**Kick-off: charging cart for 64 tablets**

Schools and training offices keep tablets in class sets of 16. They need one wheeled cart that stores, locks away and charges four sets at once. We plan for 1,000 carts a year.

**Tablets.** In their cases they measure up to 260 x 200 x 20 mm and weigh up to 1 kg. Some customers have devices up to 310 mm long. Each uses its own USB-A lead (plug 12 x 4.5 mm), which needs 40 mm of room in front of the socket. All 64 must be able to draw 2.1 A at once, at 4.75 to 5.25 V.

**Use.** Each set locks separately and opens without a key. Staff must see the tablets, and whether each is still charging, with the doors shut. Doors open at least 180 degrees. A locked door resists a 100 N tug.

**Supply and surroundings.** One 10 A mains cord with an IEC C13 connector, 100 to 240 V. Indoor rooms up to 35 °C, with children about. IEC 62368-1 applies.

**Size and mass.** With the doors shut, the cart fits a floor bay of 700 x 600 mm, however its wheels are turned, and is at most 1,400 mm high. Two people lift it from the van, so it should weigh no more than 50 kg empty.

**Moving and standing.** One person pushes it over 5 mm door strips. The handle takes 250 N, outward or downward. Parked on a level floor, the cart stays put. It must not tip on a 10 degree slope with the doors shut, whichever sets are in it, nor when empty with all doors open.

**Our shop.** We are a sheet-metal cabinet maker with cutting, punching, bending, tube work, machining, welding, coating and assembly. Outside firms supply castings, extrusions, mouldings, rubber, glass, turned parts, heat treatment, plating, circuit boards and catalogue parts.

The designer's answer:

**What the brief comes down to**

- Power: 64 x 2.1 A x 5 V = 672 W, or 33.6 A for each set of 16.
- Weight: 16 tablets of 1 kg load a shelf with about 160 N. All four sets add 64 kg.
- The hard cases are a tall cart on a narrow track, and high current at low voltage.

**1. Sixty-four tablets in a 700 x 600 mm bay**

The tablets stand on edge, so each can be taken out alone. I compare three other layouts:

- Two tiers of 32 need 32 x 20 = 640 mm for the tablets alone. That leaves 60 mm for dividers, walls, electrics and handle.
- Two rows back to back take 2 x (260 + 40) = 600 mm before any sheet, and need doors on two sides, so users must walk round the cart or turn it.
- Eight tiers of eight need 8 x 200 = 1,600 mm of height.

Four tiers of 16 fit, and give each class set its own door. The slot pitch is 25 mm and the tier pitch 262 mm. The body is 560 x 375 mm, and its top is 1,245 mm above the floor.

**2. Making 5 V beside each tier**

One large supply would stop all 64 tablets if it failed. Supplies in the base would sit low, but the top tier's leads would be about a metre long. At 16.8 A, a metre of 2.5 mm² pair drops 16.8 x 2 x 0.0175 / 2.5 = 0.24 V. That is half of what lies between a 5.2 V setting and the 4.75 V limit.

So four 40 A supplies stand in a bay at the handle end, one beside each tier. Each feeds two boards of eight ports through 25 A fuses.

The cart takes 810 W. At 100 V and a power factor of 0.95 that is 8.5 A. Without correction, at about 0.6, it would be 13.5 A, too much for the cord. The supplies therefore have power-factor correction, and a soft starter limits their surge. A 30 mA leakage breaker protects the users.

**3. A slot, a port and a lamp for each tablet**

- Steel rails under the shelves and the top hold the boards. Each socket faces the door above the left edge of its slot, so leads stay short. The shelves are set back 48 mm to make room for plugs.
- Dividers 2.5 mm thick leave slots 22.5 mm wide. They hook into the shelf, and a backstop keeps tablets forward, over the middle of the track. A second set of shelf slots, 48 mm further back, takes long devices.
- Red and green lamps beside each socket shine through holes in the door. A frosted film over the holes spreads the light.

**4. Doors that show the tablets and keep them in**

Each door is a folded pan of 1.2 mm aluminium (5754) with a 3 mm acrylic pane. Its hinge pins stand 6 mm in front of the body, so it turns 200 degrees, until it meets the right wall's corner.

A battery keypad lock needs no key. It turns a cam behind a step in the left post, with 11 mm of overlap. A 100 N tug at the step's edge bends the cam at its square hole: 100 x 17.9 / 6.5 mm³ = 275 MPa. Mild sheet could yield, so the cam is hardened C45.

**5. Air across the tablets, then the supplies**

810 W in and 672 W out leaves nearly 140 W of heat from the cart's own electrics, and the charging tablets add theirs. I don't rely on natural draught for that. Three 92 mm fans blow out of the bay. They draw room air through the right wall, across the tablets, through louvres in the partition and over the supplies. The top supply has louvres in the cover but no fan of its own.

**6. Standing and rolling**

The swivel casters are at the handle end, for steering, and have brakes. The rigid pair keeps the cart on course.

A loose cord would trip people, so two steel hooks on the back hold it. They are 300 mm apart and leave 32 mm behind their tips, enough for the four turns of a 2.5 m cord 7 mm thick.

Full, the cart weighs about 114 kg, so an axle carries about 560 N. A 127 mm wheel needs 0.42 of that to climb a 5 mm strip, about 235 N. A 75 mm wheel needs 0.58, about 325 N. But pushed at the grip, 1.18 m above the axles, the full cart tips at 1,120 x 0.245 / 1.18 = 233 N, before it climbs. A grip low enough to prevent that, 0.245 / 0.42 = 0.58 m above the axles, is too low to push at. So the cart must cross strips at walking pace, and whether it does so without tipping has to be tested before release. The miss from a standstill stays open: rocking pairs of overlapping wheels, which climb a strip one wheel at a time, have to be worked out in place of the single rigid ones. Halving the 0.42 is not enough by itself: with all the weight on the pairs, 0.21 x 1,120 = 235 N still just tips the cart. So their pivots must also stand further out, for which the bay leaves 700 - 647 = 53 mm.

Open doors move the weight forward. A 0.9 kg steel bar under the rear of the base, about 274 mm behind the front tipping line, gives back 2.4 N·m. Without it the empty cart with open doors would tip at about 9.6 degrees instead of 10.0. Steel doors would weigh 2.2 kg more and need a 4.6 kg bar, 5.9 kg more in all.

**7. A body without a frame**

A frame of 20 x 20 x 1.5 mm tube along the body's edges would add about 7 kg. Instead, 1.2 mm DC01 sheet is folded so that its edges form the posts. Sheet of 1.5 mm would add 2.4 kg per square metre.

**Making it at 1,000 a year**

- Sheets with many holes or louvres: turret punched and folded. Others: laser cut and folded. Neither needs a press tool for each part. Flanges overlap for spot welding; tabs and pilot holes locate the parts.
- Body: welded, then powder coated with threads and earth points masked.
- Dividers (68,000 a year, ABS), bumpers (PP) and handle (PA6-GF30): injection moulded, the last two with draft and cored-out sections.
- Panes: laser cut. Lamp film: die cut. Counterweight: sawn and drilled bar. Boards: etched and soldered.
- Bought: casters, hinges, locks, supplies, fans, fuse blocks, inlet, breaker, switch, soft starter and fasteners.

**Order of assembly**

1. Press nuts and studs into the sheet parts, and spot weld the cord hooks to the back, before each joins the body.
2. Weld channels, right wall, partition, shelves, back, left post, ribs and top to the base. Coat.
3. Fit counterweight, casters and bumpers.
4. Fit and wire the electrics in the open bay, then fit the hinges.
5. Hang the rails with their boards, then hook in the dividers.
6. Fit fans and handle to the service cover, and screw it on.
7. Build each door on the bench and hang it.
8. Test earth, insulation, leakage trip and every port.

**Check against the brief**

| Target | Verdict |
|---|---|
| Four sets of 16, locked separately, no key | Met |
| Tablets 260 x 200 x 20 mm | Met: 295 mm deep at the lock, the tightest place; 235 high, 22.5 wide |
| Devices 310 mm long | Met: 343 mm in the rear setting |
| 40 mm for plugs | Not shown: 45 mm to the pane, but a plug body 8 mm high passes under the door's upper lip by only 0.1 mm, less than the play in the hinge holes. Higher ones meet the lip at 32 mm, so it must be cut back in front of the sockets |
| 2.1 A at every port, 4.75 to 5.25 V | To be tested. Supplies give 40 A for the 33.6 A needed, unless heat in the bay cuts them back; port fuses should hold about 2.25 A in a 35 °C room, a thin margin, so the next larger size has to be worked out |
| Tablets and charging state visible | Met, but the first tablet and the last two of each tier lie beside the window and are seen only at an angle |
| Doors open 180 degrees | Met: 200 |
| 100 N tug | To be tested; the post's thin step is the weak piece, and its bending has to be calculated first |
| 10 A cord, 100 to 240 V | Met: about 8.5 A at 100 V, through a C14 inlet that takes the C13 connector |
| 35 °C rooms; IEC 62368-1 | To be tested, the top supply first |
| Bay 700 x 600, height 1,400 mm | Met: 647 x 540 over handle, wheels and turned-out brake pedals, 1,251 high |
| 50 kg empty | Missed by a little: about 49.6 kg bare, 50.3 with some 0.7 kg of powder coat |
| 5 mm strips | Missed from a standstill: the full cart tips. At walking pace: to be tested |
| Handle 250 N; parking | To be tested |
| 10 degrees, doors shut | Missed in some cases. Estimates: 10.1 empty, 10.1 full, 8.9 to 9.6 with only upper tiers filled, about 7.6 with short tablets in the rear setting |
| 10 degrees, empty, doors open | To be tested: estimated at 10.0, no margin |

A body 60 mm deeper would widen the track, but adds over 3 kg to a cart that is already too heavy. I keep 375 mm. Users can't be relied on to fill from the bottom and keep short tablets in the front setting, so the casters must stand further out at front and rear, on channels that pass through the base's skirt, with the bumpers moved to the channels' ends. How far has to be worked out for every load and for open doors: the bay leaves the swivel pair (600 - 540) / 2 = 30 mm a side, and the rigid pair, which doesn't turn, more.

The wider track must also replace the 0.9 kg counterweight, if the tipping sums allow: 50.3 - 0.9 = 49.4 kg. Longer channels and the rocking pairs' two extra wheels, at nearly 0.3 kg each, use up more than the 0.6 kg left. So the port rails must be made of aluminium, which saves about 1.8 kg, and the first cart has to be weighed.

Other weak spots:

- The lock knobs stand 34.5 mm out, the cord hooks 34 mm and the rigid wheels 30.5 mm, beyond the 15 mm bumpers, which must be made to stand out further than all three.
- The grip clears the top's edge by only 30 mm, too little for a large hand. It must stand further out, and its legs and cored-out sections have to be worked out anew for that.
- Large sheets have brushed and coated edges, not chamfered ones.
- Handle and dividers have sharp inside corners, which must be rounded before the moulds are cut.
- The sockets' ground pins join wide copper directly, so the first boards need their solder fill checked.

**Too easily tipped**

The model below still lacks the wider track and the longer handle. Casters, bumpers, door lips, the last of the excess weight and every test still open in the table, strips included, hold up its release.

design.py (build123d, millimetres) builds the pieces and their assembly, and ends with product, the parts list, where each made piece names the folder of its shop programs. Its other words: bodies: what moves as one, the first standing still; joins: how the copies of a body hold; joints: a tree, each at 0 in the pose drawn; stops: copies that meet at the end of a range; rolls: how it runs on the floor; cables: drawn only; order: each copy with the way it comes from, and how far; show: about six seconds of the product at work; along: threaded on before the wire is fixed; carries: the load of its use; yearly: how many are made in a year; spec: the ratings, loads, sizes and flows of such a product. Part 1 of 2:

FILE: design.py
"""Charging cart for 64 tablets: four locked tiers of 16 slots, a USB-A port above each slot."""
from math import cos, radians, sin, tan

from build123d import *


# Sheet
T, BEND_R = 1.2, 1.2
H = T / 2  # from a face to the middle of the sheet
NOTCH = 4  # corner relief, past the bend
LAP = 15  # flanges that are spot welded
M3_CLEAR, M4_CLEAR, STUD_D = 3.2, 4.5, 4
M4_LOOSE = 5.5  # where bends or welds lie between the holes
WAVE_T = 0.5  # a spring washer, pressed flat
CLINCH_M4, CLINCH_M8, STANDOFF_D = 5.4, 10.5, 4.2  # holes for self-clinching nuts and M3 standoffs

# Body: x from its left side, y from its front, z from the ground
WIDTH, DEPTH, HEIGHT = 560, 375, 1245
CASTER_H, BASE_H, TOP_H, TOP_R = 151, 27, 16, 4
FLOOR = CASTER_H + BASE_H
WALL_H = HEIGHT - TOP_H - FLOOR
TIERS, TIER = 4, 262
POST_X, HINGE_X = 75, 525  # the sides of the door opening
STOP_Y, STOP_LEFT, STOP_RIGHT = 20.5, 13, 12  # the step that the doors shut against
BAY_X = POST_X - 2 * T  # the partition's face in the electrical bay
SHELF_Y, SHELF_LIP = 48, 10  # set back by the room that a plug needs behind the door
SHELF_Z = [441 + TIER * k for k in range(TIERS - 1)]
DECKS = [FLOOR, *SHELF_Z]
TAB_W, TAB_L, TAB_PLAY = 8, 6, 0.3  # the posts' tabs stand in slots of the base
PILOT_D, PILOT_Y, PILOT_DROP = 3.2, (80, 345), 9  # holes that pin a shelf to its walls for welding
VENT_D, VENT_PITCH, VENT_COUNT = 5, (31, 39), (9, 5)
VENT_Z = [300 + TIER * k for k in range(TIERS)]

# Service cover
COVER_X, COVER_EDGE, COVER_LAND, COVER_LIP = 7, 17, 34, 12  # recess; the posts' sides and the lands behind them
COVER_Z = (FLOOR + 1, HEIGHT - TOP_H - 2)
COVER_SCREW_Y = (27, DEPTH - 27)
COVER_SCREW_Z = (208, 544, 880, 1169, 1216)
LOUVRE_L, LOUVRE_W, LOUVRE_H, LOUVRE_PITCH, LOUVRE_COUNT, LOUVRE_Z = 86, 12, 5, (103, 29.5), (3, 4), 1122
GRILLE_HOLE, GRILLE_PITCH, GRILLE_COUNT, GRILLE_Y = 5, 8.5, 9, 280
SUPPLY_Z = [327 + TIER * k for k in range(TIERS)]  # the lower three have a grille and a fan before them
FAN, FAN_T, FAN_HOLES = 92, 25, 82.5  # standard 92 mm fan; blows out through its grille
FAN_LOOP = (24, 100)  # slack in a fan's leads, to set the cover aside
DRAUGHT_PITCH, DRAUGHT_COUNT, DRAUGHT_AT = 17, (3, 3), (205, 41)  # louvres in the partition, through which the fans draw each tier's air

# Handle: from the middle between its feet, on the cover's face
HANDLE_Z, HANDLE_SPAN, HANDLE_OUT, HANDLE_RISE = 1193, 286, 50, 47
GRIP_D, GRIP_W, GRIP_R, GRIP_WALL = 26, 22, 5, 3.8
KNEE_R, ARCH_R, SADDLE_R, LEG_SLOPE, GRIP_DIP, GRIP_DRAFT = 27, 18, 300, 6, 2, 6
KNEE = (KNEE_R - HANDLE_OUT, HANDLE_RISE - ARCH_R)  # the centre of the legs' upward bend
HANDLE_BOLT, HANDLE_PLATE = 8.5, (DEPTH - 2 * COVER_LAND - 2, 54, 3)
RIB, RIB_Z = (14, DEPTH - 2 * COVER_EDGE, 3), (1160, 1221)  # back the lands at the handle's four cover screws

# Bumpers: from the base's corner
BUMPER_L, BUMPER_T, BUMPER_H, BUMPER_R, BUMPER_WALL = 88, 15, 22, 8, 2.5
BUMPER_SCREWS, BUMPER_SCREW_Z, BUMPER_BORE = (26, 66), 9, 9

# Casters
WHEEL_D, WHEEL_W, TYRE_T, TRAIL, FORK_W, FORK_T, AXLE_D = 127, 32, 6, 35, 41, 2.5, 10
CASTER_X, CASTER_Y, CASTER_YAW = 68, 42, 25
CASTER_PLATE, CASTER_HOLES = (100, 80, 3), (80, 60)  # standard top plate for M8 bolts
AXLE_Z = WHEEL_D / 2 - CASTER_H
PEDAL_AT, PEDAL_TRAVEL = (-69, -25), 20
CHANNEL_W, CHANNEL_T, CHANNEL_END = 108, 1.5, 1.5
WEIGHT, WEIGHT_AT = (310, 15, 25), (WIDTH / 2, DEPTH - 40.5)
WEIGHT_SPAN = 275

# Cord hooks: on the back, the lower one upside down
CORD_HOOK, CORD_HOOK_T, CORD_HOOK_R = (30, 34, 20, 14), 2, 8  # width, reach, foot and tip
CORD_HOOK_X, CORD_HOOK_Z = 150, ((500, 180), (800, 0))  # heights and turns

# Dividers: from the toe
SLOTS, PITCH = 16, 25
DIVIDER_X, DIVIDER_Y = 110, 82
BACKSTOP_W, BACKSTOP_Z = 22, (8, 48)  # keeps the tablets' weight over the middle of the track
SETBACK = 48
DIVIDER_L, DIVIDER_H, DIVIDER_T, FOOT_W, FOOT_T, EYE_D = 240, 106, 2.5, 18, 2, 41
DIVIDER_NOSE, DIVIDER_RADII = ((0, 44), (69, 71), (71, DIVIDER_H)), (28, 30, 14, 12)
EYES = [(41 + 57 * k, 28) for k in range(3)] + [(100 + 55 * k, 77) for k in range(3)]
HOOKS, HOOK_TOE, HOOK_T = ((20, 12), (150, 20)), 6, 6  # place and neck; unlike, so that it fits one way only
CATCH_L, CATCH_T, CATCH_Y, CATCH_PLAY, BARB, BARB_RAMP = 36, 4, 228, 0.3, 0.8, 0.7  # a firm pull frees it
SLOT_W, CATCH_SLOT = 3, 8

# Port rails and boards
RAIL_X, RAIL_L, RAIL_Y, RAIL_D, RAIL_H = 98, 406, SHELF_Y + 2, 110, 23  # leaves 235 above the dividers' feet
RAIL_Z = [SHELF_Z[0] - T - RAIL_H + TIER * k for k in range(TIERS)]  # the undersides, pitched like the doors
CEILINGS = [z - T for z in (*SHELF_Z, HEIGHT)]
TOP_RAIL_H = CEILINGS[-1] - RAIL_Z[-1]
EAR_W, EAR_Y, EAR_STUD = 18, (RAIL_Y + 37, RAIL_Y + BEND_R + T + 9), 9  # staggered to pass the door stops
RAIL_STUDS = [(RAIL_X - EAR_STUD, EAR_Y[0]), *[(RAIL_X + RAIL_L / 2 + dx, RAIL_Y + RAIL_D + EAR_STUD) for dx in (-190, 0, 190)], (RAIL_X + RAIL_L + EAR_STUD, EAR_Y[1])]
LEAD_NOTCH, LEAD_Y, LEAD_Z = 12, RAIL_Y + RAIL_D - 15, 12  # where the leads enter
PORT_X, PORT_CUT, LAMP_DX = 110, (15.5, 8.5), 12  # USB-A socket, for the 12 x 4.5 plug
LAMP_HOLES = ((4, 2), (2, 6.5))  # diameter and height over the board: red for charging, green for ready
BOARD_PORTS, BOARD_L, BOARD_W, BOARD_T, BOARD_END, STANDOFF_H = 8, 199.5, 64, 1.6, 9, 4
BOARD_AT = [(PORT_X + BOARD_PORTS * PITCH * k, RAIL_Y + 2) for k in range(SLOTS // BOARD_PORTS)]
BOARD_HOLES = [(12 + 2 * PITCH * k, 20) for k in range(4)] + [(104, 54)]
TERMINAL_AT, TERMINAL_PITCH = (87, 48), 7.2  # XT60 plug

# Doors: from the middle of the outer face
DOOR_W, DOOR_H, DOOR_OPEN, DOOR_WIDEST = 447, 260, 122, 200
DOOR_T, DOOR_LIP = 18, (11, 10)  # deep enough for the gooseneck punch under the lips
DOOR_Z = [FLOOR + 2 + DOOR_H / 2 + TIER * k for k in range(TIERS)]
DOOR_X = (POST_X + HINGE_X) / 2
WINDOW, WINDOW_R, WINDOW_Z = (323, 182), 8, 3
PANE, PANE_T, PANE_R, PANE_HOLE = (388, 220), 3, 3, 5
SOCKET_R, PANE_NOTCH, PANE_NOTCH_R = 17, (60, 44), 14  # room for a 22 mm socket on the lock's nut
PANE_STUDS = [(x, WINDOW_Z + z) for x in (-151, 0, 151) for z in (-101, 101)] + [(x, -21) for x in (-174, 174)]
SIGHT_HOLE, SIGHT_Z = (10, 7), 116
LAMP_STRIP, LAMP_STRIP_R = (436, 20, 0.3), 2  # frosted film over the sight holes: a lamp's beam makes its spot glow to all sides
HINGE_Z, HINGE_STUD_X, HINGE_STUD_Z = (-64, 64), 12, (-18.5, 18.5)
HINGE_L, HINGE_W, HINGE_T, PIN_OUT, HINGE_PLATE = 50, 18, 2.5, 6, (29, 54, 2)
BUFFERS = [(6.7 - DOOR_W / 2, z) for z in (-80, 80)]
LOCK_X, LOCK_HOLE, LOCK_FLATS, LOCK_SCREW_Z, SPINDLE = -191, 19, 16, 20, 6  # standard cam lock hole
CAM_T, CAM_R, CAM_W, CAM_REACH, CAM_CRANK, CAM_PLAY = 2, 3, 16, 32, 5, 1.2  # the buffers take up 0.5 of the play, the coats 0.3
RAMP_Z, RAMP_RISE, RAMP_ANGLE = 20, 1.5, 15  # the cam's leading edge draws the door in
CAM_Y = STOP_Y + T + CAM_PLAY - CAM_CRANK

# Electrical bay
SWITCH_AT, SWITCH_CUT, GUARD_PIN = (33, 1195), (22, 30), (17, 7)  # standard rocker cut-out
INLET_AT, INLET_CUT = (36, 419), (27.5, 31.5)  # fused IEC 60320 C14 inlet
BREAKER_AT, BREAKER_CUT = (36, 484), (34, 50)
SUPPLY, SUPPLY_Y, SUPPLY_HOLES, SUPPLY_THREAD = (30, 215, 115), 248, (150, 12.5), 5  # RSP-200 case: two M4 holes in each side
BRACKET_L, BRACKET_LEG, BRACKET_T, BRACKET_STUDS = 170, 20, 1.5, (100, 12)
STARTER, STARTER_AT = (24, 42, 130), (60, 1125)
FUSE_BLOCK, FUSE_AT = (30, 36, 60), [(103, z + 28) for z in SUPPLY_Z]
UNIT_EAR, UNIT_EAR_T = 16, 2  # the mounting ears of starter and fuse blocks
EARTH_Z, EARTH_Y, COVER_EARTH_Y, LUG_L = 419, (290, 260, 230), 200, 17  # a stud each for inlet, cover and supplies
CLIP, CLIP_Y, CLIP_Z = (16, 16, 9), 26, range(520, 1121, 200)
GROMMET_D, GROMMET_Z = 18, [z - 3 for z in RAIL_Z]  # below the shelves' flanges

UP = (Align.CENTER, Align.CENTER, Align.MIN)
DOWN = (Align.CENTER, Align.CENTER, Align.MAX)


def grid(pitch, count=(2, 2), at=(0, 0)):
    """The points of a rectangular pattern about its middle."""
    return [(at[0] + p.position.X, at[1] + p.position.Y) for p in GridLocations(*pitch, *count).local_locations]


def folded(*corners, t=T, r=BEND_R):
    """The section of a folded sheet, from the corners of its middle line."""
    points = [Vector(p) for p in corners]
    normals = [Vector(0, 0, 1).cross(b - a).normalized() for a, b in zip(points, points[1:])]
    steps = [(a + b) * (t / 2 / (1 + a.dot(b))) for a, b in zip(normals[:1] + normals, normals + normals[-1:])]
    with BuildSketch() as section:
        Polygon(*[p - step for p, step in zip(points, steps)], *[p + step for p, step in zip(points, steps)][::-1], align=None)
        for p, step, a, b in zip(points[1:], steps[1:], normals, normals[1:]):
            inward = step if a.cross(b).Z > 0 else -step
            fillet(section.vertices().sort_by_distance(p + inward)[0], r)
            fillet(section.vertices().sort_by_distance(p - inward)[0], r + t)
    return section.sketch


def front(y):
    """A sketch plane at y whose axes are x and z; it faces the viewer."""
    return Plane.XZ.offset(-y)


def divider_slots():
    """A shelf's slots, as their length and their middles: two for each divider's hooks and one for its catch, in both settings."""
    rows = [(neck + HOOK_TOE + 2, y - (neck + HOOK_TOE + 2) / 2) for y, neck in HOOKS] + [(CATCH_SLOT, CATCH_Y - CATCH_PLAY + CATCH_SLOT / 2)]
    return [(length, [(DIVIDER_X + PITCH * i, DIVIDER_Y + y + back) for i in range(SLOTS + 1) for back in (0, SETBACK)]) for length, y in rows]


def ear_holes(size, at=(0, 0)):
    """The holes in the two ears of a unit on the partition."""
    return grid((0, size[2] + UNIT_EAR), (1, 2), at)


CASTER_BOLTS = [p for y in (CASTER_Y, DEPTH - CASTER_Y) for p in grid(CASTER_HOLES, at=(0, y))]
HINGE_STUDS = [z + dz for z in HINGE_Z for dz in HINGE_STUD_Z]
LOUVRES = grid(LOUVRE_PITCH, LOUVRE_COUNT, (DEPTH / 2, LOUVRE_Z))
GRILLES = [(GRILLE_Y, z) for z in SUPPLY_Z[:3]]
FAN_STUDS = [p for at in GRILLES for p in grid((FAN_HOLES, FAN_HOLES), at=at)]
HANDLE_BOLTS = grid((HANDLE_SPAN, 0), (2, 1), (DEPTH / 2, HANDLE_Z))
DRAUGHTS = [p for z in DECKS for p in grid((LOUVRE_PITCH[0], DRAUGHT_PITCH), DRAUGHT_COUNT, (DRAUGHT_AT[0], z + DRAUGHT_AT[1]))]
SUPPLY_STUDS = [p for z in SUPPLY_Z for p in grid((BRACKET_STUDS[0], SUPPLY[2] + 2 * BRACKET_STUDS[1]), at=(SUPPLY_Y, z))]
UNIT_STUDS = ear_holes(STARTER, STARTER_AT) + [p for at in FUSE_AT for p in ear_holes(FUSE_BLOCK, at)]
WEIGHT_HOLES = grid((WEIGHT_SPAN, 0), (2, 1))
WEIGHT_STUDS = grid((WEIGHT_SPAN, 0), (2, 1), WEIGHT_AT)
STANDOFFS = [(x + dx, y + dy) for x, y in BOARD_AT for dx, dy in BOARD_HOLES]
PILOTS = [(y, z - PILOT_DROP) for y in PILOT_Y for z in SHELF_Z]
STOP_TABS = [Pos(x, STOP_Y + H) for x in (POST_X + STOP_LEFT - TAB_W / 2, HINGE_X - STOP_RIGHT + TAB_W / 2)]
LAND_TABS = [Pos(COVER_X + T + H, y) * Rot(Z=90) for y in (COVER_LAND - TAB_W / 2, DEPTH - COVER_LAND + TAB_W / 2)]


# ---------------------------------------------------------------- welded body
def make_base():
    corner = BEND_R + T
    with BuildPart() as base:
        for plane, across, along in ((front(DEPTH - corner), WIDTH, DEPTH), (Plane.YZ.offset(corner), DEPTH, WIDTH)):
            with BuildSketch(plane):
                add(folded((H, -BASE_H), (H, -H), (across - H, -H), (across - H, -BASE_H)))
            extrude(amount=along - 2 * corner)
        for plane, across, along in ((front(DEPTH), WIDTH, DEPTH), (Plane.YZ, DEPTH, WIDTH)):
            with BuildSketch(plane), Locations([(u, BUMPER_SCREW_Z - BASE_H) for s in BUMPER_SCREWS for u in (s, across - s)]):
                Circle(CLINCH_M4 / 2)
            extrude(amount=along, mode=Mode.SUBTRACT)
        with BuildSketch():
            for length, middles in divider_slots():
                with Locations(middles):
                    Rectangle(SLOT_W, length)
            with Locations(STOP_TABS + LAND_TABS):
                Rectangle(TAB_W + TAB_PLAY, T + TAB_PLAY)
            with Locations(WEIGHT_STUDS):
                Circle(STUD_D / 2)
        extrude(amount=-T, mode=Mode.SUBTRACT)
    return base.part


def make_caster_channel():
    x, z = (CHANNEL_W - CHANNEL_T) / 2, CHANNEL_T / 2
    with BuildPart() as channel:
        with BuildSketch(front(DEPTH - CHANNEL_END)):
            add(folded((-x, BASE_H - T), (-x, z), (x, z), (x, BASE_H - T), t=CHANNEL_T, r=CHANNEL_T))
        extrude(amount=DEPTH - 2 * CHANNEL_END)
        chamfer(channel.edges().filter_by(Axis.X).group_by(Axis.Z)[-1], 2)  # clears the base's bends
        with Locations(CASTER_BOLTS):
            Hole(CLINCH_M8 / 2)
    return channel.part


def make_counterweight():
    with BuildPart() as weight:
        Box(*WEIGHT, align=DOWN)
        with Locations(WEIGHT_HOLES):
            Hole(M4_LOOSE / 2)
    return weight.part


def make_cross_rib():
    with BuildPart() as rib:
        Box(*RIB, align=Align.MIN)
    return rib.part


def make_right_wall():
    x, y = WIDTH - H, DEPTH - T - H
    with BuildPart() as wall:
        with BuildSketch(Plane.XY.offset(FLOOR)):
            add(folded((x - LAP, y), (x, y), (x, H), (HINGE_X + H, H), (HINGE_X + H, STOP_Y + H), (HINGE_X - STOP_RIGHT, STOP_Y + H)))
        extrude(amount=WALL_H)
        with Locations((0, 0, FLOOR)), Locations(STOP_TABS[1]):
            Box(TAB_W, T, TAB_L, align=DOWN)
        with BuildSketch(Plane.YZ.offset(WIDTH)):
            with Locations([p for z in VENT_Z for p in grid(VENT_PITCH, VENT_COUNT, (DEPTH / 2, z))]):
                Circle(VENT_D / 2)
            with Locations(PILOTS):
                Circle(PILOT_D / 2)
        extrude(amount=-T, mode=Mode.SUBTRACT)
        with BuildSketch(front(T)), Locations([(HINGE_X + HINGE_STUD_X, z + dz) for z in DOOR_Z for dz in HINGE_STUDS]):
            Circle(M4_CLEAR / 2)
        extrude(amount=T, mode=Mode.SUBTRACT)
    return wall.part


def cover_land(y, way):
    """The corners of the step at a left post, in which the cover lies."""
    x, step = COVER_X + T + H, y + way * (COVER_EDGE - H)
    return [(x, y + way * COVER_LAND), (x, step), (H, step), (H, y + way * H)]


def make_post():
    with BuildPart() as post:
        with BuildSketch(Plane.XY.offset(FLOOR)):
            add(folded(*cover_land(0, 1), (POST_X - H, H), (POST_X - H, STOP_Y + H), (POST_X + STOP_LEFT, STOP_Y + H)))
        extrude(amount=WALL_H)
        with Locations((0, 0, FLOOR)), Locations(STOP_TABS[0], LAND_TABS[0]):
            Box(TAB_W, T, TAB_L, align=DOWN)
        with BuildSketch(Plane.YZ.offset(COVER_X + T)), Locations([(COVER_SCREW_Y[0], z) for z in COVER_SCREW_Z]):
            Circle(CLINCH_M4 / 2)
        extrude(amount=T, mode=Mode.SUBTRACT)
        with BuildSketch(front(T)), Locations(SWITCH_AT):
            Rectangle(*SWITCH_CUT)
        extrude(amount=T, mode=Mode.SUBTRACT)
    return post.part


def make_back():
    with BuildPart() as back:
        with BuildSketch(Plane.XY.offset(FLOOR)):
            add(folded(*cover_land(DEPTH, -1), (WIDTH - BEND_R - T, DEPTH - H)))
        extrude(amount=WALL_H)
        with Locations((0, 0, FLOOR)), Locations(LAND_TABS[1]):
            Box(TAB_W, T, TAB_L, align=DOWN)
        with BuildSketch(Plane.YZ.offset(COVER_X + T)), Locations([(COVER_SCREW_Y[1], z) for z in COVER_SCREW_Z]):
            Circle(CLINCH_M4 / 2)
        extrude(amount=T, mode=Mode.SUBTRACT)
        with BuildSketch(front(DEPTH)):
            with Locations(INLET_AT):
                Rectangle(*INLET_CUT)
            with Locations(BREAKER_AT):
                Rectangle(*BREAKER_CUT)
        extrude(amount=T, mode=Mode.SUBTRACT)
    return back.part


def make_cord_hook():
    """Its foot lies on the back, at y = 0, and its tip turns up."""
    width, reach, foot, tip = CORD_HOOK
    h = CORD_HOOK_T / 2
    with BuildPart() as hook:
        with BuildSketch(Plane.YZ):
            add(folded((h, -foot), (h, 0), (reach - h, 0), (reach - h, tip), t=CORD_HOOK_T, r=CORD_HOOK_T))
        extrude(amount=width / 2, both=True)
        fillet(hook.edges().filter_by(Axis.Y).group_by(Axis.Z)[-1], CORD_HOOK_R)
    return hook.part


def make_hood():
    """One louvre, open below."""
    with BuildPart() as hood:
        with BuildSketch():
            Polygon((0, -LOUVRE_L / 2), (0, LOUVRE_L / 2), (-LOUVRE_H, LOUVRE_L / 2 - LOUVRE_H), (-LOUVRE_H, LOUVRE_H - LOUVRE_L / 2), align=None)
        extrude(amount=LOUVRE_W / 2, both=True)
        with BuildSketch(Plane.XZ):
            Polygon((0, -LOUVRE_W / 2), (0, LOUVRE_W / 2), (-LOUVRE_H, -LOUVRE_W / 2), align=None)
        extrude(amount=LOUVRE_L, both=True, mode=Mode.INTERSECT)
    return hood.part


def make_partition():
    hood = make_hood()
    x, y, low, high, edge = BAY_X + H, DEPTH - T - H, FLOOR + H, HEIGHT - T - H, TOP_R + T + 1
    with BuildPart() as partition:
        with BuildSketch(front(DEPTH - edge)):
            add(folded((x - LAP, low), (x, low), (x, high), (x - LAP, high)))
        extrude(amount=DEPTH - 2 * edge)
        with BuildSketch(Plane.XY.offset(FLOOR + NOTCH)):
            add(folded((x, edge), (x, y), (x - LAP, y)))
        extrude(amount=WALL_H - NOTCH)
        with BuildSketch(Plane.YZ.offset(BAY_X)):
            with Locations(SUPPLY_STUDS + UNIT_STUDS + [(y, EARTH_Z) for y in EARTH_Y]):
                Circle(STUD_D / 2)
            with Locations([(LEAD_Y, z) for z in GROMMET_Z]):
                Circle(GROMMET_D / 2)
            with Locations(PILOTS):
                Circle(PILOT_D / 2)
        extrude(amount=T, mode=Mode.SUBTRACT)
        with Locations([(BAY_X, y, z) for y, z in DRAUGHTS]):
            add(hood)
        with Locations([(BAY_X + T, y, z) for y, z in DRAUGHTS]):
            add(hood, mode=Mode.SUBTRACT)
    return partition.part

def make_shelf():
    left, right, rear = BAY_X + T, WIDTH - T, DEPTH - T
    with BuildPart() as shelf:
        with BuildSketch(front(rear - NOTCH)):
            add(folded((left + H, -LAP), (left + H, -H), (right - H, -H), (right - H, -LAP)))
        extrude(amount=rear - SHELF_Y - 2 * NOTCH)
        with BuildSketch(Plane.YZ.offset(left + NOTCH)):
            add(folded((SHELF_Y + H, -SHELF_LIP), (SHELF_Y + H, -H), (rear - H, -H), (rear - H, -LAP)))
        extrude(amount=right - left - LAP - NOTCH - 1)
        with BuildSketch(Plane.YZ), Locations([(y, -PILOT_DROP) for y in PILOT_Y]):
            Circle(PILOT_D / 2)
        extrude(amount=WIDTH, mode=Mode.SUBTRACT)
        with BuildSketch():
            for length, middles in divider_slots():
                with Locations(middles):
                    Rectangle(SLOT_W, length)
            with Locations(RAIL_STUDS):
                Circle(STUD_D / 2)
        extrude(amount=-T, mode=Mode.SUBTRACT)
    return shelf.part


def make_top():
    corner = TOP_R + T
    with BuildPart() as top:
        for plane, across, along in ((front(DEPTH - corner), WIDTH, DEPTH), (Plane.YZ.offset(corner), DEPTH, WIDTH)):
            with BuildSketch(plane):
                add(folded((H, -TOP_H), (H, -H), (across - H, -H), (across - H, -TOP_H), r=TOP_R))
            extrude(amount=along - 2 * corner)
        with BuildSketch(Plane.XY.offset(-TOP_H)):  # the skirts meet at the corners; the weld that fills each corner is left out
            with Locations(grid((0, DEPTH - T), (1, 2), (WIDTH / 2, DEPTH / 2))):
                Rectangle(WIDTH - 2 * T, T)
            with Locations(grid((WIDTH - T, 0), (2, 1), (WIDTH / 2, DEPTH / 2))):
                Rectangle(T, DEPTH - 2 * T - 0.6)
        extrude(amount=TOP_H - corner)
        with Locations(RAIL_STUDS):
            Hole(STUD_D / 2)
    return top.part

def make_supply_bracket():
    """Its leg lies on a side of the supply, at z = 0, and its foot on the partition, at x = 0."""
    h = BRACKET_T / 2
    with BuildPart() as bracket:
        with BuildSketch(Plane.XZ):
            add(folded((-BRACKET_LEG, h), (-h, h), (-h, BRACKET_LEG), t=BRACKET_T, r=BRACKET_T))
        extrude(amount=BRACKET_L / 2, both=True)
        with Locations(grid((0, SUPPLY_HOLES[0]), (1, 2), (-SUPPLY_HOLES[1], 0))):
            Hole(M4_CLEAR / 2)
        with BuildSketch(Plane.YZ), Locations(grid((BRACKET_STUDS[0], 0), (2, 1), (0, BRACKET_STUDS[1]))):
            Circle(M4_LOOSE / 2)
        extrude(amount=-BRACKET_T, mode=Mode.SUBTRACT)
    return bracket.part


# ---------------------------------------------------------------- cover, handle, bumpers
def make_cover():
    low, high = COVER_Z
    hood = make_hood()
    with BuildPart() as cover:
        with BuildSketch(Plane.YZ):
            with Locations((DEPTH / 2, (low + high) / 2)):
                Rectangle(DEPTH - 2 * COVER_EDGE - 3, high - low - 2 * NOTCH)
            with Locations([(y, z) for y in COVER_SCREW_Y for z in COVER_SCREW_Z]):
                Circle(M4_LOOSE / 2, mode=Mode.SUBTRACT)
            with Locations(HANDLE_BOLTS):
                Circle(HANDLE_BOLT / 2, mode=Mode.SUBTRACT)
            with Locations(FAN_STUDS + [(COVER_EARTH_Y, EARTH_Z)]):
                Circle(STUD_D / 2, mode=Mode.SUBTRACT)
        extrude(amount=T)
        with BuildSketch(front(DEPTH - COVER_LAND - 2)):
            add(folded((COVER_LIP, low + H), (H, low + H), (H, low + NOTCH)))
            add(folded((COVER_LIP, high - H), (H, high - H), (H, high - NOTCH)))
        extrude(amount=DEPTH - 2 * COVER_LAND - 4)
        with Locations([(0, y, z) for y, z in LOUVRES]):
            add(hood)
        with Locations([(T, y, z) for y, z in LOUVRES]):
            add(hood, mode=Mode.SUBTRACT)
        with Locations([(0, y, z) for at in GRILLES for y, z in grid((GRILLE_PITCH,) * 2, (GRILLE_COUNT,) * 2, at)]):
            Box(3 * T, GRILLE_HOLE, GRILLE_HOLE, mode=Mode.SUBTRACT)
    return cover.part


def make_handle_plate():  # carries the handle's moment out to the cover's screws
    with BuildPart() as plate:
        with BuildSketch():
            RectangleRounded(*HANDLE_PLATE[:2], 3)
            with GridLocations(HANDLE_SPAN, 0, 2, 1):
                Circle(HANDLE_BOLT / 2, mode=Mode.SUBTRACT)
        extrude(amount=HANDLE_PLATE[2])
    return plate.part


def leg_line(inward=0.0):
    """A leg's middle line in x and z, from where it stands upright to behind its foot."""
    knee = Edge.make_circle(KNEE_R - inward, Plane(KNEE), 180, 270 - LEG_SLOPE)
    return Wire([knee, Edge.make_line(knee @ 1, knee @ 1 + (knee % 1) * HANDLE_OUT)])


def grip_line(inward=0.0):
    """The grip's middle line in y and z, from one upright leg to the other; it dips a little in the middle."""
    x, r, dip = HANDLE_SPAN / 2 - ARCH_R, ARCH_R - inward, radians(GRIP_DIP)
    foot, crest = Vector(x + r, KNEE[1]), Vector(x - r * sin(dip), KNEE[1] + r * cos(dip))
    arch = Edge.make_tangent_arc(foot, (0, 1), crest)
    slope = Edge.make_line(crest, crest + (arch % 1) * (crest.X / cos(dip) - (SADDLE_R + inward) * tan(dip)))
    saddle = Edge.make_tangent_arc(slope @ 1, slope % 1, (-(slope @ 1).X, (slope @ 1).Y))
    return Wire([arch, slope, saddle, slope.mirror(Plane.YZ), arch.mirror(Plane.YZ)])


def make_handle_hollow():  # cores the handle out from below
    low, high, side, outer = -GRIP_D, HANDLE_RISE + GRIP_W, GRIP_W / 2 - GRIP_WALL, HANDLE_OUT + GRIP_D / 2 - GRIP_WALL + 0.6
    with BuildPart() as hollow:
        with BuildSketch(Plane.XY.offset(low)):
            with Locations((-outer, 0)):
                RectangleRounded(outer - GRIP_WALL, HANDLE_SPAN + 2 * side + 0.4, 1.2, align=(Align.MIN, Align.CENTER))
            with Locations((KNEE[0] - KNEE_R + GRIP_D / 2 - 2, 0)):
                Rectangle(HANDLE_OUT, HANDLE_SPAN - 2 * side - 0.4, align=(Align.MIN, Align.CENTER), mode=Mode.SUBTRACT)
        extrude(amount=high - low, taper=0.6)
        with BuildSketch(Plane.YZ):  # the roof of the grip
            with BuildLine():
                add(grip_line(-side))
                Polyline((HANDLE_SPAN / 2 + side, KNEE[1]), (HANDLE_SPAN / 2 + side + 2, low), (-HANDLE_SPAN / 2 - side - 2, low), (-HANDLE_SPAN / 2 - side, KNEE[1]))
            make_face()
        extrude(amount=-2 * outer, mode=Mode.INTERSECT)
        with BuildSketch(Plane.XZ):  # the roof of the legs
            roof = leg_line(GRIP_D / 2 - GRIP_WALL)
            with BuildLine():
                add(roof)
                Polyline(roof @ 0, ((roof @ 0).X - 0.4, high), ((roof @ 1).X, high), roof @ 1)
            make_face()
        extrude(amount=HANDLE_SPAN, both=True, mode=Mode.SUBTRACT)
        with BuildSketch(Plane.YZ), GridLocations(HANDLE_SPAN / 5, 0, 4, 1):  # ribs
            Polygon((-0.8, KNEE[1]), (0.8, KNEE[1]), (1.2, high), (-1.2, high), align=None)
        extrude(amount=-2 * outer, mode=Mode.SUBTRACT)
    return hollow.part


def make_handle():
    crown = GRIP_D / 2 * tan(radians(GRIP_DRAFT))
    d, w = GRIP_D / 2, GRIP_W / 2
    with BuildSketch() as section:
        Polygon((0, -w), (d, crown - w), (d, w - crown), (0, w), (-d, w - crown), (-d, crown - w), align=None)
        fillet([v for v in section.vertices() if abs(v.X) > 1], GRIP_R)
    with BuildPart() as handle:
        for y in (HANDLE_SPAN / 2, -HANDLE_SPAN / 2):
            sweep(Pos(-HANDLE_OUT, y, KNEE[1]) * section.sketch, front(y) * leg_line())
        sweep(Pos(-HANDLE_OUT, HANDLE_SPAN / 2, KNEE[1]) * section.sketch, Plane.YZ.offset(-HANDLE_OUT) * grip_line())
        split(bisect_by=Plane.YZ, keep=Keep.BOTTOM)
        add(make_handle_hollow(), mode=Mode.SUBTRACT)
        with BuildSketch(Plane.YZ), GridLocations(HANDLE_SPAN, 0, 2, 1):
            Circle(HANDLE_BOLT / 2)
        extrude(amount=-2 * GRIP_WALL, mode=Mode.SUBTRACT)
    return handle.part


def make_bumper_body(inset):
    """The bumper's outside, or with an inset its hollow."""
    with BuildPart() as body:
        with BuildSketch():
            with PolarLocations((BUMPER_L - BUMPER_T) / 2, 2, angular_range=180):
                SlotCenterToCenter(BUMPER_L - BUMPER_T, 2 * (BUMPER_T - inset))
        extrude(amount=BUMPER_H - inset, taper=1)
        fillet(body.faces().sort_by(Axis.Z)[-1].edges(), BUMPER_R - inset)
        with BuildSketch(), Locations((-inset, -inset)):
            Rectangle(2 * BUMPER_L, 2 * BUMPER_L, align=Align.MIN)
        extrude(amount=BUMPER_H, taper=-0.6, mode=Mode.SUBTRACT)
    return body.part


def make_bumper_pins(leg, length=BUMPER_T):
    """The counterbored screw holes in one leg of a bumper."""
    plane = Plane(origin=(0, 0, BUMPER_SCREW_Z), x_dir=(1 - leg, leg, 0), z_dir=(-leg, leg - 1, 0))
    with BuildPart() as pins:
        for d, start in ((M4_LOOSE, 0), (BUMPER_BORE, BUMPER_WALL)):
            with BuildSketch(plane.offset(start)), Locations([(s, 0) for s in BUMPER_SCREWS]):
                Circle(d / 2)
            extrude(amount=length - start, taper=-0.6)
    return pins.part


def make_bumper():
    with BuildPart() as bumper:
        add(make_bumper_body(0))
        add([make_bumper_body(BUMPER_WALL), make_bumper_pins(0), make_bumper_pins(1)], mode=Mode.SUBTRACT)
    return bumper.part


# ---------------------------------------------------------------- racks and ports
def make_divider():
    t, grip = DIVIDER_T / 2, -T - 0.3
    with BuildPart() as divider:
        with BuildSketch(Plane.YZ):
            with BuildLine():
                FilletPolyline((0, 0), *DIVIDER_NOSE, (DIVIDER_L, DIVIDER_H), (DIVIDER_L, 0), radius=DIVIDER_RADII)
                Line((DIVIDER_L, 0), (0, 0))
            make_face()
            with Locations(EYES):
                Circle(EYE_D / 2, mode=Mode.SUBTRACT)
            for y, neck in HOOKS:  # hooks that slide under the shelf
                with Locations((y - 0.1, 0)):
                    Polygon((-neck, 1), (-neck, grip - HOOK_T), (HOOK_TOE, grip - HOOK_T), (HOOK_TOE, grip - 0.6), (HOOK_TOE / 2, grip), (0, grip), (0, 1), align=None)
            with Locations((DIVIDER_L, CATCH_T + 1)):  # a spring arm whose barb drops into the last slot
                SlotOverall(2 * CATCH_L, 2, mode=Mode.SUBTRACT)
            Polygon((CATCH_Y, 1), (CATCH_Y, 0), (CATCH_Y + BARB_RAMP, -BARB), (CATCH_Y + 2, -BARB), (CATCH_Y + 6, 0), (CATCH_Y + 6, 1), align=None)
        extrude(amount=t, both=True)
        with BuildSketch(Plane.XZ):
            Polygon((-FOOT_W / 2, 0.08), (-t, 0), (t, 0), (FOOT_W / 2, 0.08), (FOOT_W / 2, FOOT_T), (0, FOOT_T + 0.3), (-FOOT_W / 2, FOOT_T), align=None)
        extrude(amount=CATCH_L + 4 - DIVIDER_L)
        with BuildSketch(Plane.XY.offset(BACKSTOP_Z[0])), Locations((0, DIVIDER_L)):  # the backstop
            w = BACKSTOP_W / 2
            Polygon((-w, -0.15), (-w, -1.85), (-t, -2), (t, -2), (w, -1.85), (w, -0.15), (t, 0), (-t, 0), align=None)
        extrude(amount=BACKSTOP_Z[1] - BACKSTOP_Z[0])
    return divider.part


def make_rail(high):
    """A pan that the sheet above closes; it hangs by its rear flange and an ear at each end."""
    rear, right, corner, top = RAIL_Y + RAIL_D, RAIL_X + RAIL_L, BEND_R + T, high - H
    with BuildPart() as rail:
        with BuildSketch(Plane.YZ.offset(RAIL_X + corner)):
            add(folded((RAIL_Y + H, top), (RAIL_Y + H, H), (rear - H, H), (rear - H, top), (rear + LAP, top)))
        extrude(amount=RAIL_L - 2 * corner)
        with BuildSketch(front(rear - corner)):
            add(folded((RAIL_X + H, high - NOTCH), (RAIL_X + H, H), (right - H, H), (right - H, high - NOTCH)))
        extrude(amount=RAIL_D - 2 * corner)
        for x, way, y in ((RAIL_X, -1, EAR_Y[0]), (right, 1, EAR_Y[1])):
            with BuildSketch(front(y)):
                add(folded((x - way * H, high - NOTCH), (x - way * H, top), (x + way * LAP, top)))
            extrude(amount=EAR_W / 2, both=True)
        with Locations((RAIL_X, LEAD_Y, LEAD_Z - LEAD_NOTCH / 2)):
            Box(4 * T, LEAD_NOTCH, high, align=UP, mode=Mode.SUBTRACT)
        with BuildSketch(front(RAIL_Y + T)), Locations([(PORT_X + PITCH * i, STANDOFF_H + BOARD_T) for i in range(SLOTS)]):
            with Locations((0, 3.5)):
                Rectangle(*PORT_CUT)
            for d, z in LAMP_HOLES:
                with Locations((LAMP_DX, z)):
                    Circle(d / 2)
        extrude(amount=T, mode=Mode.SUBTRACT)
        with Locations(STANDOFFS):
            Hole(STANDOFF_D / 2)
        with Locations(RAIL_STUDS):
            Hole(M4_LOOSE / 2)
    return rail.part


def make_usb_board():
    with BuildPart() as board:
        with Locations((-BOARD_END, 0)):
            Box(BOARD_L, BOARD_W, BOARD_T, align=Align.MIN)
        with Locations(BOARD_HOLES):
            Hole(M3_CLEAR / 2)
    return board.part


# ---------------------------------------------------------------- doors
def make_door():
    corner, back = BEND_R + T, DOOR_T - H
    x, z = DOOR_W / 2, DOOR_H / 2
    with BuildPart() as door:
        for plane, half, lip, along in ((Plane.XY, x, DOOR_LIP[0], z), (Plane((0, 0, 0), (0, 0, 1), (-1, 0, 0)), z, DOOR_LIP[1], x)):
            with BuildSketch(plane):
                add(folded((lip - half, back), (H - half, back), (H - half, H), (half - H, H), (half - H, back), (half - lip, back)))
            extrude(amount=along - corner, both=True)
        with BuildSketch(front(DOOR_T)):  # mitres between the lips
            x0, z0, x1, z1 = x - corner, z - corner, x - DOOR_LIP[0], z - DOOR_LIP[1]
            Polygon((x0, z0), (x0 - 0.5, z0), (x1 - 0.5, z1), (x1, z1 - 0.4), (x0, z0 - 0.4), align=None)
            mirror(about=Plane.XZ)
            mirror(about=Plane.YZ)
        extrude(amount=corner, mode=Mode.SUBTRACT)
        with Locations([(u, 0, v) for u, v in grid((DOOR_W - corner - DOOR_LIP[0] - 0.5, DOOR_H))]):  # reliefs that let the last punch pass the lips
            Box(DOOR_LIP[0] - corner + 0.5, 2 * corner, 2 * corner, mode=Mode.SUBTRACT)
        with Locations([(x, DOOR_T, dz) for dz in HINGE_Z]):  # room for the hinge nuts
            Box(2 * DOOR_LIP[0] + 2, 2 * NOTCH, HINGE_L + 18, mode=Mode.SUBTRACT)
        with BuildSketch(front(T)):
            with Locations((LOCK_X, 0)):
                Circle(LOCK_HOLE / 2 + 0.25)
                Rectangle(LOCK_FLATS + 0.5, 2 * LOCK_HOLE, mode=Mode.INTERSECT)
            with Locations((0, WINDOW_Z)):
                RectangleRounded(*WINDOW, WINDOW_R)
            with Locations([(PORT_X + LAMP_DX + PITCH * i - DOOR_X, SIGHT_Z) for i in range(SLOTS)]):
                SlotOverall(*SIGHT_HOLE, rotation=90)
            with Locations(PANE_STUDS):
                Circle(STUD_D / 2)
            with Locations([(HINGE_X - DOOR_X - HINGE_STUD_X, dz) for dz in HINGE_STUDS] + [(LOCK_X, LOCK_SCREW_Z)]):
                Circle(M4_CLEAR / 2)
        extrude(amount=T, mode=Mode.SUBTRACT)
    return door.part


def make_pane():
    with BuildPart() as pane:
        with BuildSketch(front(PANE_T)):
            with Locations((0, WINDOW_Z)):
                RectangleRounded(*PANE, PANE_R)
            with Locations((LOCK_X + SOCKET_R, -SOCKET_R)):  # clears the lock's nut and screw
                RectangleRounded(*PANE_NOTCH, PANE_NOTCH_R, align=(Align.MAX, Align.MIN), mode=Mode.SUBTRACT)
            with Locations(PANE_STUDS):
                Circle(PANE_HOLE / 2, mode=Mode.SUBTRACT)
        extrude(amount=PANE_T)
    return pane.part


def make_lamp_strip():
    with BuildPart() as strip:
        with BuildSketch():
            RectangleRounded(*LAMP_STRIP[:2], LAMP_STRIP_R)
        extrude(amount=LAMP_STRIP[2])
    return strip.part


def make_cam_blank():
    y = CAM_T / 2
    with BuildPart() as cam:
        with BuildSketch(Plane.YZ):
            add(folded((y, -CAM_W / 2), (y, 9), (y + CAM_CRANK, 18), (y + CAM_CRANK, CAM_REACH), t=CAM_T, r=CAM_R))
        extrude(amount=CAM_W / 2, both=True)
        fillet(cam.edges().filter_by(Axis.Y).filter_by(lambda e: not 1 - CAM_W / 2 < e.center().Z < CAM_REACH - 1), CAM_W / 2 - 1)
        Box(SPINDLE + 0.2, 2 * CAM_T, SPINDLE + 0.2, mode=Mode.SUBTRACT)
    return cam.part


def make_cam():
    with BuildPart() as cam:
        add(make_cam_blank())
        with BuildSketch(Plane.XY.offset(RAMP_Z)), Locations((-CAM_W / 2, CAM_CRANK)):
            Polygon((0, 0), (RAMP_RISE / tan(radians(RAMP_ANGLE)), 0), (0, RAMP_RISE), align=None)
        extrude(amount=CAM_REACH, mode=Mode.SUBTRACT)
    return cam.part


def make_hinge_plate():  # fills the post's width behind a hinge
    with BuildPart() as plate:
        with BuildSketch():
            with Locations(((WIDTH - HINGE_X) / 2, 0)):
                RectangleRounded(*HINGE_PLATE[:2], 2)
            with Locations([(HINGE_STUD_X, z) for z in HINGE_STUD_Z]):
                Circle(M4_CLEAR / 2, mode=Mode.SUBTRACT)
        extrude(amount=HINGE_PLATE[2])
    return plate.part


# ---------------------------------------------------------------- bought units
def make_hinge_leaf(side):
    """side 1: the leaf on the post, with the pin; side -1: the leaf on the door. The pin lies along z."""
    knuckle = HINGE_L / 5
    with BuildPart() as leaf:
        with BuildSketch(front(PIN_OUT)), Locations((side * HINGE_W / 2, 0)):
            RectangleRounded(HINGE_W, HINGE_L, 2)
        extrude(amount=HINGE_T)
        Cylinder(PIN_OUT + 0.3, HINGE_L, mode=Mode.SUBTRACT)
        with Locations([(0, 0, knuckle * k) for k in ((-2, 0, 2) if side > 0 else (-1, 1))]):
            Cylinder(2 + HINGE_T, knuckle - 0.2)
            Box(PIN_OUT + 1, PIN_OUT, knuckle - 0.2, align=(Align.MIN if side > 0 else Align.MAX, Align.MIN, Align.CENTER))
        Cylinder(2 if side > 0 else 2.05, HINGE_L - 1, mode=Mode.ADD if side > 0 else Mode.SUBTRACT)
        with BuildSketch(front(PIN_OUT)), Locations([(side * HINGE_STUD_X, z) for z in HINGE_STUD_Z]):
            Circle(STUD_D / 2)
        extrude(amount=-8)
    return leaf.part


def make_lock():
    """The keypad lock's body; z points out of the door, y up."""
    with BuildPart() as lock:
        with BuildSketch() as face:
            with Locations((0, -16)):
                Rectangle(32, 94, align=(Align.CENTER, Align.MIN))
            fillet(face.vertices().group_by(Axis.Y)[0], 15)
            fillet(face.vertices().group_by(Axis.Y)[-1], 4)
        extrude(amount=16)
        fillet(lock.faces().sort_by(Axis.Z)[-1].edges(), 2)
        with Locations((0, 48, 16)):
            Box(25, 50, 1, mode=Mode.SUBTRACT)
            with GridLocations(12, 14, 2, 3):
                Cylinder(3.5, 1)
        with BuildSketch():
            Circle(LOCK_HOLE / 2)
            Rectangle(LOCK_FLATS, 2 * LOCK_HOLE, mode=Mode.INTERSECT)
        extrude(amount=0.1 - CAM_Y)
        Hole(5.05)
        with Locations((0, LOCK_SCREW_Z)):
            Cylinder(2, 8, align=UP, mode=Mode.SUBTRACT)
    return lock.part


def make_lock_knob():
    with BuildPart() as knob:
        with BuildSketch(Plane.XZ):
            Polygon((0, -CAM_Y), (5, -CAM_Y), (5, 16.1), (14, 16.1), (14, 22), (11.5, 24), (11.5, 33), (10, 34.5), (0, 34.5), align=None)
        revolve()
        with Locations((0, 0, -CAM_Y)):
            Box(SPINDLE, SPINDLE, CAM_T - 0.1, align=DOWN)
            Cylinder(2, 14, mode=Mode.SUBTRACT)
    return knob.part


def make_caster_plate(swivel):
    with BuildPart() as plate:
        with BuildSketch():
            RectangleRounded(*CASTER_PLATE[:2], 8)
            with Locations(grid(CASTER_HOLES)):
                Circle(4.5, mode=Mode.SUBTRACT)
        extrude(amount=-CASTER_PLATE[2])
        if swivel:  # ball race and king pin
            Cylinder(30, 10, align=DOWN)
            Cylinder(6, 22, align=DOWN)
            with Locations((0, 0, -19.1)):
                Cylinder(10, 3, align=DOWN)
    return plate.part

def make_fork(swivel):
    x = -TRAIL if swivel else TRAIL
    outline = [(x - 11, AXLE_Z - 9), (x + 12, AXLE_Z - 9), (20, -17), (20, -10.1), (-22, -10.1), (-30, -21), (-76, -21), (-76, -31), (x - 11, -36)] if swivel else [(x + 11, AXLE_Z - 9), (x + 11, -3), (-30, -3), (-6, -34), (x - 15, AXLE_Z - 9)]
    with BuildPart() as fork:
        with BuildSketch(Plane.XZ) as cheek:
            Polygon(*outline, align=None)
            fillet(cheek.vertices().group_by(Axis.Y)[0], 9)
        extrude(amount=FORK_W / 2, both=True)
        with Locations((0, 0, -13 if swivel else -3)):
            Box(2 * WHEEL_D, FORK_W - 2 * FORK_T, CASTER_H, align=DOWN, mode=Mode.SUBTRACT)
        with BuildSketch(Plane.XZ), Locations((x, AXLE_Z)):
            Circle(AXLE_D / 2)
        extrude(amount=FORK_W / 2, both=True)
        with BuildSketch(front(-FORK_W / 2), front(FORK_W / 2 + 6)), Locations((x, AXLE_Z)):
            RegularPolygon(7.5, 6)
        extrude(amount=6)
        if swivel:
            with Locations((0, 0, -10.1)):
                Cylinder(30, 8.9, align=DOWN)
            Cylinder(6.05, 50, mode=Mode.SUBTRACT)
            with BuildSketch(Plane.XZ), Locations(PEDAL_AT):
                Circle(2.5)
            extrude(amount=FORK_W / 2 + 1.5, both=True)
        else:
            add(make_caster_plate(False))
    return fork.part


def make_pedal():
    """About its pin; trodden down, its shoe lies on the tyre."""
    tread = Vector(-TRAIL - PEDAL_AT[0], AXLE_Z - PEDAL_AT[1]) + Vector(WHEEL_D / 2 + 3, 0).rotate(Axis.Z, 130)
    shoe = tread.rotate(Axis.Z, -PEDAL_TRAVEL)
    with BuildPart() as pedal:
        with BuildSketch(Plane.XZ):
            add(folded((0, 4), (-16, 8), (-32, 1), (-44, 5), (-51, 13), t=3, r=6))
            Circle(6)
            Polygon((-18, 7), (shoe.X - 2, shoe.Y), (shoe.X + 2, shoe.Y), (0, 0), align=None)
            with Locations(shoe):
                Circle(3)
            Circle(2.55, mode=Mode.SUBTRACT)
        extrude(amount=FORK_W / 2 - FORK_T - 0.2, both=True)
    return pedal.part

def make_wheel():
    r, w, boss = WHEEL_D / 2 - TYRE_T, WHEEL_W / 2, FORK_W / 2 - FORK_T - 0.1
    with BuildPart() as wheel:
        with BuildSketch():
            Polygon((AXLE_D / 2 + 0.05, 0), (r - 3, 0), (r - 3, w / 2), (r, w / 2), (r, w), (46, w), (46, w - 4), (44.5, w - 4), (44.5, w), (10, boss), (AXLE_D / 2 + 0.05, boss), align=None)
            mirror(about=Plane.XZ)
        revolve(axis=Axis.Y)
    return wheel.part


def make_tyre():
    with BuildPart() as tyre:
        with BuildSketch() as section:
            with Locations((WHEEL_D / 2 - TYRE_T / 2, 0)):
                Rectangle(TYRE_T, WHEEL_W)
            fillet(section.vertices().group_by(Axis.X)[-1], TYRE_T - 1)
            with Locations((WHEEL_D / 2 - TYRE_T, 0)):  # keyed into the rim
                Rectangle(6, WHEEL_W / 2)
        revolve(axis=Axis.Y)
    return tyre.part


def tabs(depth):
    """The ends of a panel unit's blade terminals: live in, neutral in, live out, neutral out."""
    return [(x, y, -depth - 8) for y in (-8, 8) for x in (-6, 6)]


def make_panel_unit(cut, depth, bezel, blades):
    """A housing that snaps into a cut-out; z points out of the panel, y up."""
    y, coated = cut[1] / 2 - 0.2, T + 0.2
    with BuildPart() as unit:
        with BuildSketch():
            RectangleRounded(*bezel, 2)
        extrude(amount=4)
        Box(cut[0] - 0.4, 2 * y, depth, align=DOWN)
        with BuildSketch(Plane.YZ):  # barbs
            Polygon((-y - 0.8, -coated), (-y, -10), (y, -10), (y + 0.8, -coated), align=None)
        extrude(amount=4, both=True)
        with Locations(blades):
            Box(0.8, 6.3, 8, align=UP)
    return unit.part


def make_switch():
    with BuildPart() as switch:
        add(make_panel_unit(SWITCH_CUT, 20, (35, 41), tabs(20)))
        with Locations((0, 0, -5)):
            Box(19.2, 26, 10, align=UP, mode=Mode.SUBTRACT)
        Cylinder(1, 20, rotation=(0, 90, 0))
        with Locations([(x, GUARD_PIN[0], 4) for x in (-9, 9)]):
            Box(4, 5, 5, align=UP)
        with Locations((0, *GUARD_PIN)):
            Cylinder(1, 18, rotation=(0, 90, 0))
    return switch.part


def make_rocker():
    with BuildPart() as rocker:
        with BuildSketch(Plane.YZ):
            Polygon((-12, -1), (0, -3), (12, -1), (11, 5.5), (0, 6), (-11, 9), align=None)
            Circle(1.05, mode=Mode.SUBTRACT)
        extrude(amount=9.5, both=True)
    return rocker.part


def make_switch_guard():
    with BuildPart() as guard:
        with BuildSketch(Plane.XY.offset(4)), Locations((0, -2.5)):
            RectangleRounded(29, 33, 3)
        extrude(amount=8)
        offset(amount=-1, openings=guard.faces().sort_by(Axis.Z)[0])
        with BuildSketch(Plane.YZ), Locations(GUARD_PIN):
            Circle(2.4)
            Rectangle(3.5, 3, align=(Align.MAX, Align.CENTER))
            Circle(1.05, mode=Mode.SUBTRACT)
        extrude(amount=6.9, both=True)
    return guard.part


def make_inlet():
    with BuildPart() as inlet:
        add(make_panel_unit(INLET_CUT, 24, (32, 36), tabs(24)[:3]))
        with BuildSketch(Plane.XY.offset(4)) as mouth:  # IEC 60320 C14, with the fuse drawer below
            with Locations((0, 5)):
                Rectangle(24, 16)
            chamfer(mouth.vertices().group_by(Axis.Y)[-1], 4)
            with Locations((-7, 3), (7, 3), (0, 7)):
                Rectangle(2, 4, mode=Mode.SUBTRACT)
        extrude(amount=-17, mode=Mode.SUBTRACT)
        with Locations((0, -11, 4)):
            Box(24, 8, 2)
    return inlet.part


def make_breaker():
    with BuildPart() as breaker:
        add(make_panel_unit(BREAKER_CUT, 45, (40, 56), tabs(45)))
        with Locations((0, 6, 4)):
            Box(18, 20, 5, align=UP)
        with Locations((0, -16, 4)):
            Cylinder(4, 2, align=UP)
    return breaker.part


def make_supply():
    """Its back lies on the partition, at x = 0; the terminal strip is in a notch of its front end."""
    with BuildPart() as supply:
        Box(*SUPPLY, align=(Align.MAX, Align.CENTER, Align.CENTER))
        with Locations((-SUPPLY[0], -SUPPLY[1] / 2)):
            Box(SUPPLY[0], 16, SUPPLY[2] - 16, mode=Mode.SUBTRACT)
        with Locations([(-SUPPLY_HOLES[1], y, z) for y, z in grid((SUPPLY_HOLES[0], SUPPLY[2]))]):
            Cylinder(2, 2 * SUPPLY_THREAD, mode=Mode.SUBTRACT)
    return supply.part


def make_eared_unit(size):
    """A cased unit on the partition, which lies at x = 0, with a mounting ear at each end."""
    with BuildPart() as unit:
        Box(*size, align=(Align.MAX, Align.CENTER, Align.CENTER))
        with BuildSketch(Plane.YZ):
            RectangleRounded(size[1], size[2] + 2 * UNIT_EAR, 4)
            with Locations(ear_holes(size)):
                Circle(M4_CLEAR / 2, mode=Mode.SUBTRACT)
        extrude(amount=-UNIT_EAR_T)
    return unit.part


def make_fan():
    with BuildPart() as fan:
        with BuildSketch():
            RectangleRounded(FAN, FAN, 5)
            Circle(FAN / 2 - 2, mode=Mode.SUBTRACT)
            with Locations(grid((FAN_HOLES, FAN_HOLES))):
                Circle(2.2, mode=Mode.SUBTRACT)
        extrude(amount=FAN_T)
        Cylinder(17, FAN_T - 3, align=UP)
        with Locations((0, 0, FAN_T / 2)), PolarLocations(29, 7):
            Box(27, 20, 1.2, rotation=(35, 0, 0))
        Box(FAN - 2, 4, 2, align=UP)  # the struts, on the side that it blows to
    return fan.part


def make_earth_lug():
    with BuildPart() as lug:
        with BuildSketch():
            Circle(4)
            Rectangle(4, LUG_L, align=(Align.CENTER, Align.MIN))
            Circle(2.15, mode=Mode.SUBTRACT)
        extrude(amount=0.8)
        with BuildSketch(front(LUG_L)), Locations((0, 2.2)):
            Circle(2)
        extrude(amount=9)
    return lug.part


def make_cable_clip():
    with BuildPart() as clip:
        Box(*CLIP, align=UP)
        with Locations((0, 0, CLIP[2] / 2)):
            Box(10, CLIP[1], 5, mode=Mode.SUBTRACT)
    return clip.part


# ---------------------------------------------------------------- standard parts
def make_turned(*steps, bore=0):
    """Round steps along z, each (diameter, from, to)."""
    with BuildPart() as part:
        for d, low, high in steps:
            with Locations((0, 0, low)):
                Cylinder(d / 2, high - low, align=UP)
        if bore:
            Hole(bore / 2)
    return part.part


def make_pan_screw(d, length, head, high):
    with BuildPart() as screw:
        Cylinder(head / 2, high, align=UP)
        fillet(screw.edges().sort_by(Axis.Z)[-1], high / 2)
        with Locations((0, 0, high)), PolarLocations(0, 2, angular_range=180):
            Box(head / 2, d / 5, high, mode=Mode.SUBTRACT)
        Cylinder(d / 2, length, align=DOWN)
    return screw.part


def make_nut(d, flats, high, shank=0, flange=0, dome=False, sides=6):
    """A nut; with a shank, a bolt."""
    with BuildPart() as part:
        with BuildSketch():
            RegularPolygon(flats / 2, sides, major_radius=False, rotation=180 / sides)
        extrude(amount=high)
        if flange:
            Cylinder(flange / 2, 1, align=UP)
        if dome:
            Cylinder(flats / 2 - 0.2, 2 * d, align=UP)
            fillet(part.edges().sort_by(Axis.Z)[-1], flats / 2 - 0.4)
        if shank:
            Cylinder(d / 2, shank, align=DOWN)
        else:
            Cylinder(d / 2, 1.2 * d if dome else high, align=UP, mode=Mode.SUBTRACT)
    return part.part


# ---------------------------------------------------------------- places
X, Y, Z = Vector(1, 0, 0), Vector(0, 1, 0), Vector(0, 0, 1)


def on(x, y, z, way):
    """A place on a face, with its own z pointing that way."""
    return Plane((x, y, z), z_dir=way).location


def panel(x, y, z, way):
    """A place on an upright face, with its own z pointing that way and its own y up."""
    return Plane((x, y, z), x_dir=Z.cross(way), z_dir=way).location


SWING = Rot(Z=DOOR_OPEN)
DOORS = [Pos(HINGE_X, -PIN_OUT, z) * SWING * Pos(DOOR_X - HINGE_X, PIN_OUT) for z in DOOR_Z]
INSIDE = Y.rotate(Axis.Z, DOOR_OPEN)  # the way that the open doors' inner faces look
HINGES = [Pos(HINGE_X, -PIN_OUT, z + dz) for z in DOOR_Z for dz in HINGE_Z]
LOCKS = [door * panel(LOCK_X, 0, 0, -Y) for door in DOORS]
CASTERS = [Pos(x, y, CASTER_H) for x in (CASTER_X, WIDTH - CASTER_X) for y in (CASTER_Y, DEPTH - CASTER_Y)]
FORKS = [CASTERS[0], CASTERS[1] * Rot(Z=CASTER_YAW)]
WHEELS = [at * Pos(-TRAIL, 0, AXLE_Z) for at in FORKS] + [at * Pos(TRAIL, 0, AXLE_Z) for at in CASTERS[2:]]
PEDALS = [at * Pos(PEDAL_AT[0], 0, PEDAL_AT[1]) for at in FORKS]
CORNERS = [Pos(x, y, CASTER_H) * Rot(Z=90 * k) for k, (x, y) in enumerate([(0, 0), (WIDTH, 0), (WIDTH, DEPTH), (0, DEPTH)])]
